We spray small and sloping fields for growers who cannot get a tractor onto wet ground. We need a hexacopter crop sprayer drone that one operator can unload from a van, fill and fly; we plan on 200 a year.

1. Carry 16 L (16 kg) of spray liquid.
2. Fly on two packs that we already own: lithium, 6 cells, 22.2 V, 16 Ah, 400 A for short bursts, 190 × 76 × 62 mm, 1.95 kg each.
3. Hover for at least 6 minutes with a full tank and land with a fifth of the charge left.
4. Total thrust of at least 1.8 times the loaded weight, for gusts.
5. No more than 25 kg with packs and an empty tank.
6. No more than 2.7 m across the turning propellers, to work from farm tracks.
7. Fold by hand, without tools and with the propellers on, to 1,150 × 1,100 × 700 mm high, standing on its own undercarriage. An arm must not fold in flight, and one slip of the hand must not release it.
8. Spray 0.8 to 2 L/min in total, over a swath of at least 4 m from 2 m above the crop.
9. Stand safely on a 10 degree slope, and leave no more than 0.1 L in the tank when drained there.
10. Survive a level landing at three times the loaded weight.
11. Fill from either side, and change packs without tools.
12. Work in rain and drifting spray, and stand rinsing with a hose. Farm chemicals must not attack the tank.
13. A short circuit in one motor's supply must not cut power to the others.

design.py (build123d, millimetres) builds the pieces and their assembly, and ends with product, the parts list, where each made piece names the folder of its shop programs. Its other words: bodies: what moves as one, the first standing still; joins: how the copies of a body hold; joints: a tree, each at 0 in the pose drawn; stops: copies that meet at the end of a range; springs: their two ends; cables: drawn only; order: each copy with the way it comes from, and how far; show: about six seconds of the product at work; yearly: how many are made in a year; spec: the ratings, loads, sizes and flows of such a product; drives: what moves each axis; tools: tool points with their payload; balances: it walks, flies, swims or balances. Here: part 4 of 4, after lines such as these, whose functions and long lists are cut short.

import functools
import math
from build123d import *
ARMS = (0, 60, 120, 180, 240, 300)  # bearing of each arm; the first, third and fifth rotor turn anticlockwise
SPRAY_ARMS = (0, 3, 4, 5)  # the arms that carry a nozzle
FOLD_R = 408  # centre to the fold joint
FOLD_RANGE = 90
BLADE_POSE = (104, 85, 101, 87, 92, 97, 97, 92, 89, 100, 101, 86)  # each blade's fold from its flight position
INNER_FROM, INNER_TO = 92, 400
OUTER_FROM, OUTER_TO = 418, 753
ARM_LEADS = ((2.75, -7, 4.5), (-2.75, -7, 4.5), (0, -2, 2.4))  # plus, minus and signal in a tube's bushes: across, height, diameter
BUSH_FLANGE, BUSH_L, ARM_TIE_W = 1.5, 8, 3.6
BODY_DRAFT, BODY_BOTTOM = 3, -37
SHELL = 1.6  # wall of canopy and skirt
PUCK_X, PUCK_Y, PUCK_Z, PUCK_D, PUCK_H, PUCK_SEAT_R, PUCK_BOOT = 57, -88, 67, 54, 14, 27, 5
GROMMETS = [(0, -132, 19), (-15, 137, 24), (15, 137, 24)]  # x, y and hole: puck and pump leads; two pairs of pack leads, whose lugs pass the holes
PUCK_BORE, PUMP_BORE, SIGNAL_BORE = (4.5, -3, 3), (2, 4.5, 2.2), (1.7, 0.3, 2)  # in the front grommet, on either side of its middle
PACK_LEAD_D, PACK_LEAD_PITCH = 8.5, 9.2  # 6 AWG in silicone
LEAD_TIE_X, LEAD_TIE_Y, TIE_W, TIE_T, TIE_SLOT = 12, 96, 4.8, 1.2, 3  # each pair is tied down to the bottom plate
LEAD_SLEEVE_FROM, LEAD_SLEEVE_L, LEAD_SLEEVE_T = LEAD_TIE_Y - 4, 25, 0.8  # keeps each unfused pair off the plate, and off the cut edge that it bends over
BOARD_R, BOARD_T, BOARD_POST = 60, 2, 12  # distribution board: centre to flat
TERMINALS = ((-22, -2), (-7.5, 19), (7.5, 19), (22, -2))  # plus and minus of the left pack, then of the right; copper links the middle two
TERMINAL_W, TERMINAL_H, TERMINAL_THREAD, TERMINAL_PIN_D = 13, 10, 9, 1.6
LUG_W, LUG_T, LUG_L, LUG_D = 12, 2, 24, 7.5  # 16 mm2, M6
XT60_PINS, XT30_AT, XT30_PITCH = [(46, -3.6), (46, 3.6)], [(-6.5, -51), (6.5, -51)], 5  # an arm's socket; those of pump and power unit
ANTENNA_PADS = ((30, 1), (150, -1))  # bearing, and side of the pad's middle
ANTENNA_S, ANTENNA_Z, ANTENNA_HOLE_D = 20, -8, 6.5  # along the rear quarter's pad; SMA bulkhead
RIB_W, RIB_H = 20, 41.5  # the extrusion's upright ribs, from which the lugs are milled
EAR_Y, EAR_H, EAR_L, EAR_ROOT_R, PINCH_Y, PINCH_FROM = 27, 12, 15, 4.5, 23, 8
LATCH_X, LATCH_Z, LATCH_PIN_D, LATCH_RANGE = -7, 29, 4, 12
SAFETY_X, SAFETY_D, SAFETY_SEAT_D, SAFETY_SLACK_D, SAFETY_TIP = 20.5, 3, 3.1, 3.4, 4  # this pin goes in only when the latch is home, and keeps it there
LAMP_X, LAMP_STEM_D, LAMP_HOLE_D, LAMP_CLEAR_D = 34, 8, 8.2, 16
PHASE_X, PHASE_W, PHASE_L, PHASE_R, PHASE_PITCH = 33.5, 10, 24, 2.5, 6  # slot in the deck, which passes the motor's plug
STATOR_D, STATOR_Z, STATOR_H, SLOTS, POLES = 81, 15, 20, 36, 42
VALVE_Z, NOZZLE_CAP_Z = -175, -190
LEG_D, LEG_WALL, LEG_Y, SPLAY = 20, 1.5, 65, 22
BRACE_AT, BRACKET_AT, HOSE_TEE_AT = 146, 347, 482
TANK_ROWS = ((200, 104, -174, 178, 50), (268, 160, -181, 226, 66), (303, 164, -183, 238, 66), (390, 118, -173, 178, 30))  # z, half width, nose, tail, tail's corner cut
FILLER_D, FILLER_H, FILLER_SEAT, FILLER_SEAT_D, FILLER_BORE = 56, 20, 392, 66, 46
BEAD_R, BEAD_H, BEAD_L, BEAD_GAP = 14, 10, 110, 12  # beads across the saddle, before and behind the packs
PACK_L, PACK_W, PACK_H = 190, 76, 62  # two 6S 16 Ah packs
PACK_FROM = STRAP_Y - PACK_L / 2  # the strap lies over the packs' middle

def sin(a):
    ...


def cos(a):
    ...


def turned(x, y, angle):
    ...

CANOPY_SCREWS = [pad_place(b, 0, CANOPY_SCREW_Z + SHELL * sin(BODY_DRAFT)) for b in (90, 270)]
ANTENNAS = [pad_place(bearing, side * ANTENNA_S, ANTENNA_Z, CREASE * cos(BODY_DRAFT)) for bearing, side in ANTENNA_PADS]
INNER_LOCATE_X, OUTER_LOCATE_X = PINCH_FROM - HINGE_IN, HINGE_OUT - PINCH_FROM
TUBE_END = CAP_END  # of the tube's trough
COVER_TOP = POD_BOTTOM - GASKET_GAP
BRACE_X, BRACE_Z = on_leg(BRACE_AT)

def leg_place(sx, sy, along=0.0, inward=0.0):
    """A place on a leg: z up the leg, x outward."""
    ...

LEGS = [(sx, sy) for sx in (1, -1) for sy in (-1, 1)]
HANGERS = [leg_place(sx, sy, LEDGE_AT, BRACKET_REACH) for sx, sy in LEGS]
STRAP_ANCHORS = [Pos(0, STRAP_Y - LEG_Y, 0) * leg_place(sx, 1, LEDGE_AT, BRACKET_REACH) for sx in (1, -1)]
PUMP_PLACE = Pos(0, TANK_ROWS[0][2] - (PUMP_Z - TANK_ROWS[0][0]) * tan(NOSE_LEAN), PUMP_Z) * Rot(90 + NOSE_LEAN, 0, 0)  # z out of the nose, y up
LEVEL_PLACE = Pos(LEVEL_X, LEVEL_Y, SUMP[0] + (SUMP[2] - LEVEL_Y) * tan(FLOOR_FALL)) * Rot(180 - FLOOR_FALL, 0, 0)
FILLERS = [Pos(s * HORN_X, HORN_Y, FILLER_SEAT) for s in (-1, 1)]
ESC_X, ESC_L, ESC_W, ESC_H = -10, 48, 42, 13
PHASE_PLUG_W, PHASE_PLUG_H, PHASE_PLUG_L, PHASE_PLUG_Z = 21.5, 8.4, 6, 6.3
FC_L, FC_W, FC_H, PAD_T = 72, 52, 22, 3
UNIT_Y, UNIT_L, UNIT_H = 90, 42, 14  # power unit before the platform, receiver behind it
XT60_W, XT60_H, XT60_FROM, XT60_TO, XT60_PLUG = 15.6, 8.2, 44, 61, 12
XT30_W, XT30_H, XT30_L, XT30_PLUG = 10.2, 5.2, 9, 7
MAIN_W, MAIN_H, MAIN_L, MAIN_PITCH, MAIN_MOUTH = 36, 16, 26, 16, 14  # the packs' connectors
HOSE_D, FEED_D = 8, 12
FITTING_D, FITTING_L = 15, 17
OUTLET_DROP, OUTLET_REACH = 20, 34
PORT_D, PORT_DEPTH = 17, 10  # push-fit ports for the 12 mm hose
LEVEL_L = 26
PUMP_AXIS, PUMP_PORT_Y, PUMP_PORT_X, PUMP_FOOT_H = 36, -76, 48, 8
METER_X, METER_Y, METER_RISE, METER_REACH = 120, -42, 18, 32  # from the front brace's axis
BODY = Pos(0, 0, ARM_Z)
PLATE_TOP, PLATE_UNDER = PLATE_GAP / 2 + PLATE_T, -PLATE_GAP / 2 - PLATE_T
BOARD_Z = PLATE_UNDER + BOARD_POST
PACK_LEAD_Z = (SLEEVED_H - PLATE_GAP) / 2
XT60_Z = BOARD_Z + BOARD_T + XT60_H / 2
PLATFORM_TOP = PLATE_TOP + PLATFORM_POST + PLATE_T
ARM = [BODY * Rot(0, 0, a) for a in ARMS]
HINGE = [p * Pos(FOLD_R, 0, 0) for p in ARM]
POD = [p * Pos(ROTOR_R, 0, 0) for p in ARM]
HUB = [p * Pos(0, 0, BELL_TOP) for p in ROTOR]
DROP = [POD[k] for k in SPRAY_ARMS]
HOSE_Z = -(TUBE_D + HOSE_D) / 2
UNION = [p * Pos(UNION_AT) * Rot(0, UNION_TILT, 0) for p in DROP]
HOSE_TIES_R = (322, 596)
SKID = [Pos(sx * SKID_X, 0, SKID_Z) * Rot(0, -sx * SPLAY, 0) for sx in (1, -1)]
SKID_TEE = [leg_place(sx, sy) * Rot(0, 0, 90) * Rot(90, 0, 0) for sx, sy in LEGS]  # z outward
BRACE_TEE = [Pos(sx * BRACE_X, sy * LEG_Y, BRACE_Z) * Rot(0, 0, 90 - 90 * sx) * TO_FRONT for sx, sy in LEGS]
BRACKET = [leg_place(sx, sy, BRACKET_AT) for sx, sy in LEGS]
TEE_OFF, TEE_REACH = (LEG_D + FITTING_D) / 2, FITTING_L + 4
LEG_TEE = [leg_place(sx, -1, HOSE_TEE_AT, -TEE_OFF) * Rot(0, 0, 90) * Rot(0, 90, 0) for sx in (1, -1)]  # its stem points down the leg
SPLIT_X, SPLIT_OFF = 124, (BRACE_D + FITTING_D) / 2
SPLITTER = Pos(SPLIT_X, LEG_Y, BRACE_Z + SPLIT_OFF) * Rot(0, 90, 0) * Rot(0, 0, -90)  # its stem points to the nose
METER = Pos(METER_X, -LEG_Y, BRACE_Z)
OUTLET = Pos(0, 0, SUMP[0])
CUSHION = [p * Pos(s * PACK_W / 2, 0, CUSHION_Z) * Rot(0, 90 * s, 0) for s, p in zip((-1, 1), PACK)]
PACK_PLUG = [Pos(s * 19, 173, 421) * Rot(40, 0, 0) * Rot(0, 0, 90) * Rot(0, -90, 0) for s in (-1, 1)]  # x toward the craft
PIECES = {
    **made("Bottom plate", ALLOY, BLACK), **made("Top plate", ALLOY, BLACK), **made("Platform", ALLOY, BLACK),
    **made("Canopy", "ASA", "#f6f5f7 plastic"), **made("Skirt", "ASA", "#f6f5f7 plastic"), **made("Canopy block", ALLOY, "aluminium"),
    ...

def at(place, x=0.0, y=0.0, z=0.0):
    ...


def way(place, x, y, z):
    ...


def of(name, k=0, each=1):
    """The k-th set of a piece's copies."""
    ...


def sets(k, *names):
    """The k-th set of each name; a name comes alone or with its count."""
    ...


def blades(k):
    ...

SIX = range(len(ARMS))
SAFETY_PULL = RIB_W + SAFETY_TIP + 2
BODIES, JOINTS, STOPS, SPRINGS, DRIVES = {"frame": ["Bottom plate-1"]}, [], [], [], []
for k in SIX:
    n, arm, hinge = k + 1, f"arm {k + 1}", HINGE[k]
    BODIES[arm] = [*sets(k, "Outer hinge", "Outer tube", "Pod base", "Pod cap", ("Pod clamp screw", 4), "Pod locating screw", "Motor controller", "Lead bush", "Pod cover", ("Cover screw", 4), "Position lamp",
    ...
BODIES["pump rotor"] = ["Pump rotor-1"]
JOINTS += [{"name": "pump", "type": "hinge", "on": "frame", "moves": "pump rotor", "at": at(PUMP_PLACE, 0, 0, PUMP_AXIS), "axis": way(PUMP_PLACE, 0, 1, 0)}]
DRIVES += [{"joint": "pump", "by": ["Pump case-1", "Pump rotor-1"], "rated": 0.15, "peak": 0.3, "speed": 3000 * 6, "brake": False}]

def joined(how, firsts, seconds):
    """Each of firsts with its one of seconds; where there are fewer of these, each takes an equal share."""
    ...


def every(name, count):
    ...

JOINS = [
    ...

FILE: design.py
    # Medium thread locker, as on every screw that has no lock nut; it undoes with a key
    *joined("glue", every("Shaft screw", 6), every("Motor shaft", 6)), *joined("glue", every("Hub screw", 24), every("Bell", 6)),
    *joined("glue", every("Hub strap screw", 12), every("Hub", 6)), *joined("glue", every("Blade pivot", 12), every("Hub", 6)),
    *joined("glue", every("Nozzle rod", 4), every("Nozzle socket", 4)), *joined("clamp", every("Nozzle collar", 4), every("Nozzle rod", 4)), *joined("clamp", every("Nozzle rod", 4), every("Nozzle body", 4)),
    # Push-fit: a toothed collet and an O-ring hold and seal each hose
    *joined("press", every("Nozzle hose", 4), every("Nozzle body", 4)), *joined("press", every("Nozzle hose", 4), every("Hose union", 4)),
    *joined("tie", every("Hose band", 8), [f"{tube} tube-{k + 1}" for k in SPRAY_ARMS for tube in ("Inner", "Outer")]), *joined("press", every("Skid sleeve", 4), every("Skid", 2)),
    # The plugs grip by ribs that are not drawn
    *joined("press", every("Skid plug", 4), every("Skid", 2)),
    *[join for name, count in (("Skid tee", 8), ("Brace tee right", 4), ("Brace tee left", 4), ("Tank bracket", 4)) for join in joined("clamp", every(name, count), every("Leg", 4))],
    *joined("weld", ["Tank outlet-1", "Breather-1", "Level switch-1", *every("Filler neck", 2), *every("Tank boss M5", 6), *every("Tank boss M4", 4)], ["Tank-1"]),
    *joined("crimp", every("Tank rivet nut", 6), ["Tank-1"]), ["Flow meter-1", "Brace-1", "snap"],
    *joined("tie", ["Brace-2", "Reducing tee-1"], ["Brace tie-1"]), *joined("tie", ["Leg-1", "Hose tee-1", "Leg-3", "Hose tee-2"], every("Leg tie", 2)), *joined("tie", every("Leg hose band", 2), ["Leg-1", "Leg-3"])]


# ================================================================ Order of assembly
def put(copies, place=BODY, direction=(0, 0, 1), travel=60):
    return {"put": copies, "from": way(place, *direction), "travel": travel}


def below(copies, travel=60):
    return put(copies, BODY, (0, 0, -1), travel)


def tied(copy):
    return {"put": [copy], "in_place": "tied"}


def group(name, first, *steps):
    return {"group": name, "steps": [{"put": [first]}, *steps]}


OUT, IN, LEFT, RIGHT, UNDER = (1, 0, 0), (-1, 0, 0), (0, 1, 0), (0, -1, 0), (0, 0, -1)


def frame_steps():
    """The pack leads are drawn, lugs first, through the skirt while it hangs loose. The root bolts stay slack until the arms are in."""
    steps = [
        group("board", "Distribution board-1", put(every("Arm socket", 6) + every("Accessory socket", 2) + every("Pack terminal", 4))), group("top deck", "Top plate-1", below(every("Platform standoff", 4))),
        group("skirt", "Skirt-1", {"put": ["Skirt seal-1"], "in_place": "wound"}),
        {"put": ["Bottom plate-1"]}, put(every("Skirt nut", 4)), below(every("Root nut", 24) + every("Board standoff", 4)), put(["@board"]), put(every("Board screw", 4)),
        put(every("Pack lug", 4) + every("Lead sleeve", 2)), put(every("Terminal washer", 4)), put(every("Terminal screw", 4)), put(every("Accessory plug", 2)), *map(tied, every("Lead tie", 2)),
        put(every("Canopy block", 2) + every("Leg socket", 4)), below(every("Block screw", 4) + of("Socket screw", 0, 8)),
        below(["@skirt"]), below(every("Skirt washer", 4)), below(every("Skirt screw", 4)), below(["Nose grommet-1", *every("Grommet", 2)])]
    for i, (sx, sy) in enumerate(LEGS):
        steps += [put(of("Leg", i), leg_place(sx, sy), UNDER, 100), put(of("Leg bolt", i), BODY, (0, sy, 0), 130), put(of("Leg nut", i), BODY, (0, -sy, 0), 20)]
    return steps + [put(every("Root saddle", 12)[::2]), put(every("Root saddle", 12)[1::2]), put(["@top deck"]), put(every("Root bolt", 24) + of("Socket screw", 1, 8))]


def tank_steps():
    ledges = [{"put": [copy], "path": [[15 * v for v in way(place, 0, 0, 1)], [80 * v for v in way(place, *OUT)]]} for copy, place in zip(every("Tank boss M5", 6), HANGERS + STRAP_ANCHORS)]
    steps = [group("tank", "Tank-1", *ledges, put(every("Tank boss M4", 4), PUMP_PLACE), put(["Breather-1", *every("Tank rivet nut", 6)]),
                   below(["Tank outlet-1"]), put(["Level switch-1"], LEVEL_PLACE), put(every("Filler neck", 2)), put(every("Filler cap", 2)),
                   put(["Pump case-1", "Pump rotor-1"], PUMP_PLACE), put(every("Pump screw", 4), PUMP_PLACE, travel=80))]
    for i, place in enumerate(BRACKET):
        steps += [put(of("Tank bracket", i), place, UNDER, 360), put(sets(i, "Bracket locating screw", "Bracket screw"), place, RIGHT, 30)]
    return steps + [below(["@tank"], 420), *[put(of("Hanger screw", i), place, travel=90) for i, place in enumerate(HANGERS)]]


def gear_steps():
    """Each half of a tee sticks on its leg by its peg, and each joint is screwed shut before the next is begun."""
    steps = []
    for end in (0, 1):
        right, left = end, end + 2
        steps += [put([f"Brace tee left-{right + 1}", f"Brace tee right-{left + 1}"], BODY, LEFT, 40), put(of("Brace", end), BODY, RIGHT, 40), put([f"Brace tee right-{right + 1}", f"Brace tee left-{left + 1}"], BODY, RIGHT, 40)]
        for i in (right, left):
            steps += [put(sets(i, "Brace pinch nut", "Brace nut"), BRACE_TEE[i], UNDER, 20), put(sets(i, "Brace pinch screw", "Brace bolt"), BRACE_TEE[i], travel=40)]
    for side, skid in enumerate(SKID):
        tee, halves = SKID_TEE[2 * side], of("Skid tee", side, 4)
        steps += [put(halves[1::2], tee, UNDER, 40), put(of("Skid", side), tee), put(halves[::2], tee),
                  put(sets(side, ("Skid nut", 2), ("Tee nut", 4)), tee, UNDER, 20), put(sets(side, ("Skid bolt", 2), ("Tee screw", 4)), tee)]
        steps += [put(of(name, 2 * side + end), skid, (0, 2 * end - 1, 0), 170) for name in ("Skid plug", "Skid sleeve") for end in (0, 1)]
        steps += [put(sets(side, "Hose tee", ("Tee collar", 3)), leg_place(*LEGS[2 * side]), (1, 0, -1), 80), tied(f"Leg tie-{side + 1}"), tied(f"Leg hose band-{side + 1}")]
    return steps + [put(["Flow meter-1"], BODY, RIGHT, 160), {"put": ["Reducing tee-1", "Feed collar-1", *every("Reducing tee collar", 2)], "path": [[0, 0, 6], [0, 200, 0]]}, tied("Brace tie-1")]


def arm_steps(k):
    """An arm is built and wired on the bench: its XT60 goes from the controller through pod, tubes and fold, and the split bushes go round the leads behind it.
    The motor is plugged in with the cover held on edge. On the craft, the pod is levelled by its bell before its clamp screws are tightened; then the propeller goes on."""
    n, arm, washers, discs = k + 1, ARM[k], of("Blade washer", k, 4), of("Blade disc spring", k, 4)
    bearings = [sets(2 * k + j, "Bearing outer ring", "Bearing inner ring") for j in (0, 1)]
    outer = [put([f"@motor {n}"]), below(of("Post screw", k, 4)), below(of("Phase bush", k)), below([f"@cover {n}"]), below(of("Cover screw", k, 4)),
             put(of("Lead bush", k), arm, IN, 70), put([f"@outer tube {n}"]), put(of("Pod cap", k)), put(sets(k, ("Pod clamp screw", 4), "Pod locating screw")),
             put(of("Outer hinge", k), arm, IN), put(sets(2 * k + 1, ("Hinge pinch screw", 2), "Hinge locating screw")), put(of("Latch pin", 2 * k + 1), arm, RIGHT),
             put(of("Fold washer", 2 * k), arm, LEFT, 30), put(of("Fold washer", 2 * k + 1), arm, RIGHT, 30)]
    whole = [put(of("Root cuff", k), arm, OUT, 260), put(of("Inner hinge", k), arm, OUT), put(sets(2 * k, ("Hinge pinch screw", 2), "Hinge locating screw")),
             put([f"@outer arm {n}"], arm, OUT, 100), put(of("Fold sleeve", k), arm, RIGHT), put([f"@pivot {n}"], arm, LEFT), put(of("Fold nut", k), arm, RIGHT),
             put(of("Latch spring", k)), put(of("Latch", k)), put(of("Latch pin", 2 * k), arm, RIGHT), put(of("Safety pin", k), arm, LEFT), put(of("Tube bush", 2 * k), arm, IN), tied(f"Arm lead tie-{n}")]
    nozzle = []
    if k in SPRAY_ARMS:
        d = SPRAY_ARMS.index(k)
        nozzle = [below(of("Nozzle socket", d)), below(of("Nozzle screw", d, 2), 90), below(of("Nozzle rod", d)), below(of("Nozzle collar", d)), below(sets(d, "Nozzle body", "Nozzle cap")),
                  put(of("Nozzle locating screw", d), arm, IN, 30), put(of("Collar screw", d), arm, RIGHT), {"put": of("Nozzle hose", d), "in_place": "threaded"},
                  {"put": sets(d, "Hose union", ("Union collar", 2)), "path": [[15 * v for v in way(UNION[d], *UNDER)], [80 * v for v in way(arm, *LEFT)]]}, *map(tied, of("Hose band", d, 2))]
    return [
        group(f"bell {n}", f"Bell-{n}", put(of("Motor shaft", k)), below(of("Motor magnet ring", k))),
        group(f"motor {n}", f"Stator post-{n}", below(bearings[0]), put(of("Bearing spacer", k)), put(of("Bearing wave washer", k)), put(bearings[1]), put(of("Motor stator", k)), put([f"@bell {n}"]),
              below(of("Shaft retainer", k)), below(of("Shaft screw", k))),
        group(f"cover {n}", f"Pod cover-{n}", below(of("Position lamp", k)), put(sets(k, "Motor controller", "Cover gasket")), put(of("Phase plug", k), arm, OUT, 50)),
        group(f"outer tube {n}", f"Outer tube-{n}", put(of("Tube bush", 2 * k + 1), arm, OUT)), group(f"outer arm {n}", f"Pod base-{n}", *outer),
        group(f"pivot {n}", f"Fold pivot-{n}", *[put([disc], arm, RIGHT) for disc in reversed(of("Fold disc spring", k, 2))]), group(f"whole arm {n}", f"Inner tube-{n}", *whole),
        put([f"@whole arm {n}"], arm, OUT, 100), put(of("Root locating screw", k)),
        {"put": of("Arm plug", k), "path": [[9 * v for v in way(arm, *OUT)], [0, 0, 16], [26 * v for v in way(arm, *IN)], [0, 0, 60]]}, *nozzle,
        put(of("Hub", k)), put(of("Hub screw", k, 4)), put(washers[::2]), put(blades(k)), put(washers[1::2]), put(discs[::2]), put(discs[1::2]), put(of("Hub strap", k)), put(sets(k, ("Hub strap screw", 2), ("Blade pivot", 2)))]


def closing_steps():
    whips = [step for i, place in enumerate(ANTENNAS) for step in (put(of("Antenna", i), place), put(of("Antenna nut", i), place, UNDER, 20))]
    return [
        put(["Platform-1", "Power unit-1", "Receiver-1"]), put(every("Platform screw", 4) + ["Controller pad-1"]), put(["Flight controller-1"]),
        group("canopy", "Canopy-1", *whips, put(every("Satellite puck", 2))), put(["@canopy"], travel=190), *[put(of("Canopy screw", i), place) for i, place in enumerate(CANOPY_SCREWS)],
        *[group(f"pack {n}", f"Battery pack-{n}", put([f"Pack cushion-{n}"], place)) for n, place in enumerate(CUSHION, 1)],
        *[{"put": [f"@pack {n}"], "path": [[0, 0, BEAD_H + 2], [0, 300, 0]]} for n in (1, 2)], tied("Battery strap-1"), *[put(of("Strap screw", i), place, travel=100) for i, place in enumerate(STRAP_ANCHORS)],
        put(every("Supply socket", 2), BODY, LEFT, 150), put(every("Pack plug", 2), PACK_PLUG[0], OUT, MAIN_MOUTH + 4)]


ORDER = [*frame_steps(), *tank_steps(), *gear_steps(), *[step for k in SIX for step in arm_steps(k)], *closing_steps()]


# ================================================================ Leads and hoses
def run(body, place, *points):
    return [(body, at(place, *p)) for p in points]


def cable(d, finish, points):
    """Through the points, heading at each from the one before to the one after."""
    spots = [Vector(p) for body, p in points]
    legs = [(b - a).normalized() for a, b in zip(spots, spots[1:])]
    headings = [(a + b).normalized() for a, b in zip(legs[:1] + legs, legs + legs[-1:])]
    return {"d": d, "finish": finish, "through": [[body, p, [round(v, 3) for v in h]] for (body, p), h in zip(points, headings)]}


RED, DARK, PALE = "red rubber", "black rubber", "#e9e9e2 plastic"
FLOOR = Location()
FC_Z, UNIT_Z, ESC_Z = PLATFORM_TOP + PAD_T + FC_H / 2, PLATE_TOP + UNIT_H / 2, COVER_TOP + ESC_H / 2
BOARD_TOP = BOARD_Z + BOARD_T


def down_the_arm(k, y, z):
    """From the root's bush through the fold joint to the controller. Three springy turns in the inner tube give the 35 mm that folding takes, and draw it back; the tie behind the bush takes the pull."""
    middle = (ARM_LEADS[0][1] + ARM_LEADS[2][1]) / 2
    coil = [(INNER_FROM + 30 + 21 * i, y + 8 * sin(90 * i), z - middle - 8 * cos(90 * i)) for i in range(13)]
    return (run("frame", ARM[k], (INNER_FROM - BUSH_FLANGE - ARM_TIE_W, y, z), (INNER_FROM + BUSH_L, y, z), *coil) + run(f"arm {k + 1}", ARM[k], (FOLD_R + 38, y, z), (OUTER_TO - 30, y, z))
            + run(f"arm {k + 1}", POD[k], (TUBE_END, y, z), (TUBE_END + 6, y, z), (ESC_X - ESC_L / 2, y, min(z, COVER_TOP + ESC_H - 2))))


def into_controller(side, socket):
    """The last of a lead that enters one of the five sockets in an end of the flight controller."""
    return [(side * (FC_L / 2 + 6), 9 * socket, FC_Z), (side * (FC_L / 2 - 4), 9 * socket, FC_Z)]


def arm_cables(k):
    arm, side, socket = f"arm {k + 1}", round(math.copysign(1, cos(ARMS[k]))), round(sin(ARMS[k]))
    power = [cable(d, finish, run("frame", ARM[k], (XT60_TO + XT60_PLUG, math.copysign(XT60_PINS[1][1], y), XT60_Z), (XT60_TO + XT60_PLUG + 3, math.copysign(XT60_PINS[1][1], y), XT60_Z - 0.1)) + down_the_arm(k, y, z))
             for (y, z, d), finish in zip(ARM_LEADS, (RED, DARK))]
    signal = cable(ARM_LEADS[2][2], DARK, run("frame", BODY, *reversed(into_controller(side, socket)), (side * 52, 9 * socket, FC_Z - 11), (side * 52, 11 * socket, PLATE_TOP - 3))
                   + run("frame", ARM[k], (62 + 4 * abs(socket), -side * socket * 12, 8), (78, -side * socket * 2, 1)) + down_the_arm(k, *ARM_LEADS[2][:2]))
    plug, level = ESC_X + ESC_L / 2 + PHASE_PLUG_L, COVER_TOP + PHASE_PLUG_Z
    bend = [(plug + (PHASE_X - plug) * sin(a), level + (PHASE_X - plug) * (1 - cos(a))) for a in (0, 10, 45, 80, 90)]
    phases = [cable(ARM_LEADS[0][2], DARK, run(arm, POD[k], *[(x, y, z) for x, z in (*bend, (PHASE_X, STATOR_Z - 3.5))])) for y in (-PHASE_PITCH, 0, PHASE_PITCH)]
    lamp = cable(1.4, DARK, run(arm, POD[k], (LAMP_X, 0, COVER_TOP), (LAMP_X, 0.5, COVER_TOP + 2), (LAMP_X, 7, -11), (LAMP_X - 7, 15, ESC_Z), (ESC_X + ESC_L / 2, 16, ESC_Z)))
    lanyard = cable(1, DARK, run(f"pin {k + 1}", HINGE[k], (SAFETY_X, RIB_W / 2 + 3, LATCH_Z - 2), (SAFETY_X, RIB_W / 2 + 7, LATCH_Z - 8))
                    + run(arm, HINGE[k], (SAFETY_X + 8, PINCH_Y + 4, 4), (OUTER_LOCATE_X - 10, PINCH_Y + 3, 9), (OUTER_LOCATE_X - 2.75, PINCH_Y, EAR_H / 2 + 1.5)))
    return [*power, signal, *phases, lamp, lanyard]


def pack_cables(i):
    """Lug to plug on the craft's side, and socket to pack, so that no live pin is bare."""
    side, lie, high, leads = 2 * i - 1, PACK_LEAD_Z, BOARD_TOP + TERMINAL_H + LUG_D / 2, []
    for s, finish in ((-1, RED), (1, DARK)):
        (lug_x, lug_y), (eye_x, eye_y, hole) = TERMINALS[2 * i + (s + 1) // 2], GROMMETS[i + 1]
        x, eye, pole = side * LEAD_TIE_X + s * PACK_LEAD_D / 2, eye_x + s * PACK_LEAD_PITCH / 2, -s * MAIN_PITCH / 2
        leads += [cable(PACK_LEAD_D, finish, run("frame", BODY, (lug_x, lug_y + LUG_L, high), (lug_x, TERMINALS[1][1] + LUG_L + 3, high), (x, 69, -2.5), (x, LEAD_SLEEVE_FROM, lie + 0.2), (x, LEAD_TIE_Y + 4, lie), (x, eye_y - 25, lie),
                                                 ((x + eye) / 2, eye_y - 12, lie - 3.5), (eye, eye_y - 2.6, -30), (eye, eye_y + 0.8, -43))
                        + run("frame", PACK_PLUG[i], (MAIN_L + 18, pole * 0.8 + side * 2, 0), (MAIN_L + 4, pole, 0), (MAIN_L, pole, 0))),
                  cable(PACK_LEAD_D, finish, run("frame", PACK_PLUG[i], (-MAIN_L, pole, 0), (-MAIN_L - 3, pole, 0))
                        + run("frame", FLOOR, *[(side * out + s * MAIN_PITCH / 2, y, z) for out, y, z in ((20, 197, 382), (22, 189, 364), (25, 171, 356), (33, 125, 358), (34, PACK_FROM + PACK_L, 358))]))]
    return leads


def through_nose(bore, side):
    """Down through a bore of the front grommet."""
    return [(side * bore[0], GROMMETS[0][1] + bore[1], BODY_BOTTOM + z) for z in (4, -3)]


def body_cables():
    way_y, unit_in, unit_out = GROMMETS[0][1], UNIT_Y - UNIT_L / 2, UNIT_Y + UNIT_L / 2
    plug_top = BOARD_TOP + XT30_L + XT30_PLUG
    leads = []
    for (bearing, s), antenna_place in zip(ANTENNA_PADS, ANTENNAS):
        leads += [
            cable(3, DARK, run("frame", BODY, (s * PUCK_X, PUCK_Y - PUCK_D / 2 - PUCK_BOOT, PUCK_Z + 4), (s * 56, -125, 67), (s * 52, -134, 52), (s * 42, -158, 32), (s * 36, -167, 16), (s * 32, -168.5, -24), (s * 27, -165, -41), (s * 16, -152, -52),
                               (s * 6, way_y - 7, -49), *through_nose(PUCK_BORE, s)[::-1], (s * 8, way_y - 2, -10), (s * 19, way_y + 1, 20), (s * 25, -119, 33), (s * 34, -90, 37), (s * 54, -42, FC_Z), (s * 53, -24, FC_Z), *into_controller(s, -2))),
            cable(1.8, DARK, run("frame", BODY * antenna_place, (0, 0, -SHELL - 2.2), (0, 0, -8)) + run("frame", BODY * Rot(0, 0, bearing), *[(r, s * ANTENNA_S, z) for r, z in ((151, 0), (155, 13), (156.5, 22), (151, 26.5), (140, 28))])
                  + run("frame", BODY, (s * 80, 62, 29), (s * 42, 48, UNIT_Z), (s * 15, 52, UNIT_Z), (s * 9, unit_in - 4, UNIT_Z), (s * 9, unit_in + 4, UNIT_Z))),
            cable(1.8, (DARK, RED)[s > 0], run("frame", BODY, (XT30_AT[1][0] + s * XT30_PITCH / 2, XT30_AT[1][1], plug_top), (XT30_AT[1][0] + s * XT30_PITCH / 2, XT30_AT[1][1], plug_top + 5), (-2 + 1.5 * s, -54, UNIT_Z - 5), (-4.5 + s, 4 - unit_in, UNIT_Z), (-4.5 + s, -4 - unit_in, UNIT_Z))),
            cable(2.2, (DARK, RED)[s > 0], run("frame", BODY, (XT30_AT[0][0] + s * XT30_PITCH / 2, XT30_AT[0][1], plug_top), (XT30_AT[0][0] + s * XT30_PITCH / 2, XT30_AT[0][1] - 1.5, plug_top + 4), (-5 + 2 * s, -62, 17), (2 * s, -105, 5), (2 * s, way_y + 6, -18), *through_nose(PUMP_BORE, s))
                  + run("frame", FLOOR, (1.3 * s, -165, 425), (1.3 * s, -196, 370)) + run("frame", PUMP_PLACE, (3 * s, 50, PUMP_AXIS), (3 * s, 34, PUMP_AXIS)))]
    return leads + [
        cable(2.4, DARK, run("frame", BODY, (4.5, -4 - unit_in, UNIT_Z), (4.5, 4 - unit_in, UNIT_Z), (20, -50, 38), (58, -36, 56), (66, 0, 56), (56, 17, FC_Z + 1), *into_controller(1, 2))),
        cable(2.4, DARK, run("frame", BODY, (0, unit_in + 4, UNIT_Z), (0, unit_in - 4, UNIT_Z), (-10, 48, 39), (-48, 40, FC_Z), (-53, 24, FC_Z), *into_controller(-1, 2))),
        cable(2, DARK, run("frame", BODY, (-4.5, 4 - unit_out, UNIT_Z), (-4.5, -5 - unit_out, UNIT_Z), (-3, way_y + 1, UNIT_Z - 12), (-1.7, way_y, -20), *through_nose(SIGNAL_BORE, -1))
              + run("frame", FLOOR, (-6, -168, 425), (-7, -199, 370)) + run("frame", PUMP_PLACE, (-9, 50, PUMP_AXIS), (-9, 34, PUMP_AXIS))),
        cable(2, DARK, run("frame", BODY, (4.5, 4 - unit_out, UNIT_Z), (4.5, -5 - unit_out, UNIT_Z), (3, way_y + 1, UNIT_Z - 12), (1.7, way_y, -20), *through_nose(SIGNAL_BORE, 1))
              + run("frame", FLOOR, (8, -168, 425), (22, -188, 350), (62, -189, 270), (84, -180, 200), (104, -140, 190)) + run("frame", METER, (4, -58, 38), (22, -34, 34), (26, -14, 42), (20, -14, 58), (8, -32, 58), (0, METER_Y, 40), (0, METER_Y, METER_RISE + 12))),
        cable(2, DARK, run("frame", LEVEL_PLACE, (0, 0, LEVEL_L), (0, 0, LEVEL_L + 5), (9, 0, LEVEL_L + 14)) + run("frame", METER, (-42, -62, 12), (-26, METER_Y, METER_RISE), (-17, METER_Y, METER_RISE)))]


def hoses():
    port, feed_reach = (PUMP_PORT_Y, PUMP_AXIS), TEE_REACH + 2 * (FEED_D - HOSE_D)
    lines = [
        cable(FEED_D, PALE, run("frame", OUTLET, (PORT_DEPTH - OUTLET_REACH, 0, -OUTLET_DROP), (-OUTLET_REACH, 0, -OUTLET_DROP), (-OUTLET_REACH - 14, -1, -OUTLET_DROP), (-84, -24, -9), (-95, -65, 4), (-100, -150, -2)) + run("frame", PUMP_PLACE, (-PUMP_PORT_X - 10, *port), (-PUMP_PORT_X, *port), (PORT_DEPTH - PUMP_PORT_X, *port))),
        cable(FEED_D, PALE, run("frame", PUMP_PLACE, (PUMP_PORT_X - PORT_DEPTH, *port), (PUMP_PORT_X, *port), (PUMP_PORT_X + 10, *port))
              + run("frame", METER, *[(0, METER_Y - METER_REACH + y, METER_RISE) for y in (-10, 0, PORT_DEPTH)])),
        cable(FEED_D, PALE, run("frame", METER, (0, METER_Y + METER_REACH - PORT_DEPTH, METER_RISE), (0, 14, METER_RISE)) + run("frame", SPLITTER, (feed_reach + 10, 0, 0), (feed_reach - 8, 0, 0)))]
    for side, s in enumerate((1, -1)):
        leg, tee, lie = leg_place(s, -1), LEG_TEE[side], (LEG_D + HOSE_D) / 2
        start = [(s * 228, 58, 176)] if s > 0 else [(0, LEG_Y + 15, BRACE_Z + 5), (-120, LEG_Y, BRACE_Z + SPLIT_OFF), (-228, 58, 176)]
        lines += [cable(HOSE_D, PALE, run("frame", SPLITTER, (0, 0, s * (TEE_REACH - 8)), (0, 0, s * (TEE_REACH + 14))) + run("frame", FLOOR, *start, (s * 258, 5, 186))
                        + run("frame", leg, (19, s * 6, 212), (*turned(lie, 0, -50 * s), 245), (*turned(lie, 0, -50 * s), 265), (*turned(23, 0, -62 * s), BRACKET_AT + 6), (TEE_OFF, -3 * s, 420)) + run("frame", tee, (TEE_REACH + 12, 0, 0), (TEE_REACH - 8, 0, 0)))]
        for mouth, k in zip((s, -s), ((0, 5), (3, 4))[side]):
            arm, union = f"arm {k + 1}", UNION[SPRAY_ARMS.index(k)]
            lines += [cable(HOSE_D, PALE, run("frame", tee, *[(0, 0, mouth * (TEE_REACH + z)) for z in (-8, 3, 10)])
                            + run("frame", ARM[k], (222, 0, -36), (HOSE_TIES_R[0] - 10, 0, HOSE_Z), (HOSE_TIES_R[0] + 10, 0, HOSE_Z), (FOLD_R - 20, 0, -44))
                            + run(arm, ARM[k], (FOLD_R + 22, 0, -49), (510, 0, -37), (HOSE_TIES_R[1] - 10, 0, HOSE_Z), (HOSE_TIES_R[1] + 10, 0, HOSE_Z), (680, 0, -27)) + run(arm, union, (0, 0, -FITTING_L - 8), (0, 0, 8 - FITTING_L)))]
    return lines


def each_arm(joint, value):
    return {f"{joint} {k + 1}": value for k in SIX}


product = {
    "name": "Six-rotor folding crop sprayer",
    "yearly": 200,
    "pieces": PIECES,
    "bodies": BODIES,
    "joins": JOINS,
    "joints": JOINTS,
    "stops": STOPS,
    "springs": SPRINGS,
    "drives": DRIVES,  # a rotor gives 60 N at 2,560 rpm and 2.3 N m in loaded hover, and 136 N at 3,840 rpm and 5.25 N m
    "tools": [{"on": "Tank-1", "at": [0, 0, TANK_ROWS[1][0]], "payload_kg": 16}],
    "balances": True,
    # Main rail, 44.4 V (50.4 V full): two 6S packs (400 A), each on a QS10 and a pair of 6 AWG leads with bolted lugs, put in series by the board's copper.
    #   Loaded hover: 3,700 W at the shafts at 85%, and 85 W for the rest, is 100 A. Plugs and board bear 180 A steadily. All six drives at their peak take 330 A, which packs, plugs, leads and board bear for ten seconds, so nothing caps it.
    #   Six motor controllers, 55 A peak each: a 60 A fuse, an XT60 and a 12 AWG pair through the arm, so that a short costs one rotor; three phase leads on an MR60 to each stator, which needs no encoder or brake.
    #   Pump, 1.5 A, and power unit, 0.4 A: a fuse and an XT30 each.
    # 12 V, 0.1 A, from each motor controller: its position lamp.
    # 5 V, 3 A, from the power unit: flight controller, and through it the receiver and both pucks; flow meter, and through it the level switch.
    # Signals: flight controller to each motor controller through the arm; power unit to pump and from flow meter; receiver to its two antennas.
    # Stop: the transmitter disarms the drives, which also stop when their signal is lost; pulling either QS10 opens the main rail.
    "cables": [*[c for k in SIX for c in arm_cables(k)], *pack_cables(0), *pack_cables(1), *body_cables(), *hoses()],
    "order": ORDER,
    "show": [
        {"move": each_arm("pin", SAFETY_PULL), "seconds": 0.2}, {"move": each_arm("latch", LATCH_RANGE), "seconds": 0.2}, {"move": each_arm("fold", FOLD_RANGE), "seconds": 0.9}, {"move": each_arm("fold", 0), "seconds": 0.9},
        {"move": each_arm("latch", 0), "seconds": 0.2}, {"move": each_arm("pin", 0), "seconds": 0.2}, {"move": {f"blade {n + 1}": -fold for n, fold in enumerate(BLADE_POSE)}, "seconds": 0.9},
        {"move": {**each_arm("rotor", 1800), "pump": 1800}, "seconds": 2.6, "steady": True}],
    "spec": {
        "grams": 18900,
        "size": [1700, 1490, None], "volts": 44.4, "watts": 4450, "run_hours": 0.12,  # with a full tank, to a fifth of the charge
        "flows": [  # the hoses among the cables lead from the tank's outlet through pump and flow meter to each union
            {"of": "water", "bar": 0.02, "in": at(FILLERS[1], 0, 0, FILLER_H / 2), "out": at(OUTLET, 3 - OUTLET_REACH, 0, -OUTLET_DROP), "bore": 8},
            *[{"of": "water", "bar": 3, "in": at(union, 0, 0, -3), "out": at(drop, 0, 0, NOZZLE_CAP_Z - 15), "bore": 4} for union, drop in zip(UNION, DROP)]],
        "loads": [*[{"on": f"Hub-{k + 1}", "newtons": 137, "way": [0, 0, 1], "at": at(HUB[k])} for k in SIX], {"on": "Tank-1", "newtons": 157, "way": [0, 0, -1]},
                  {"in": "Skirt-1", "bar": 0.003}]},  # the body is drained and open to the air: its seal meets only the wind of flight and rotors
}
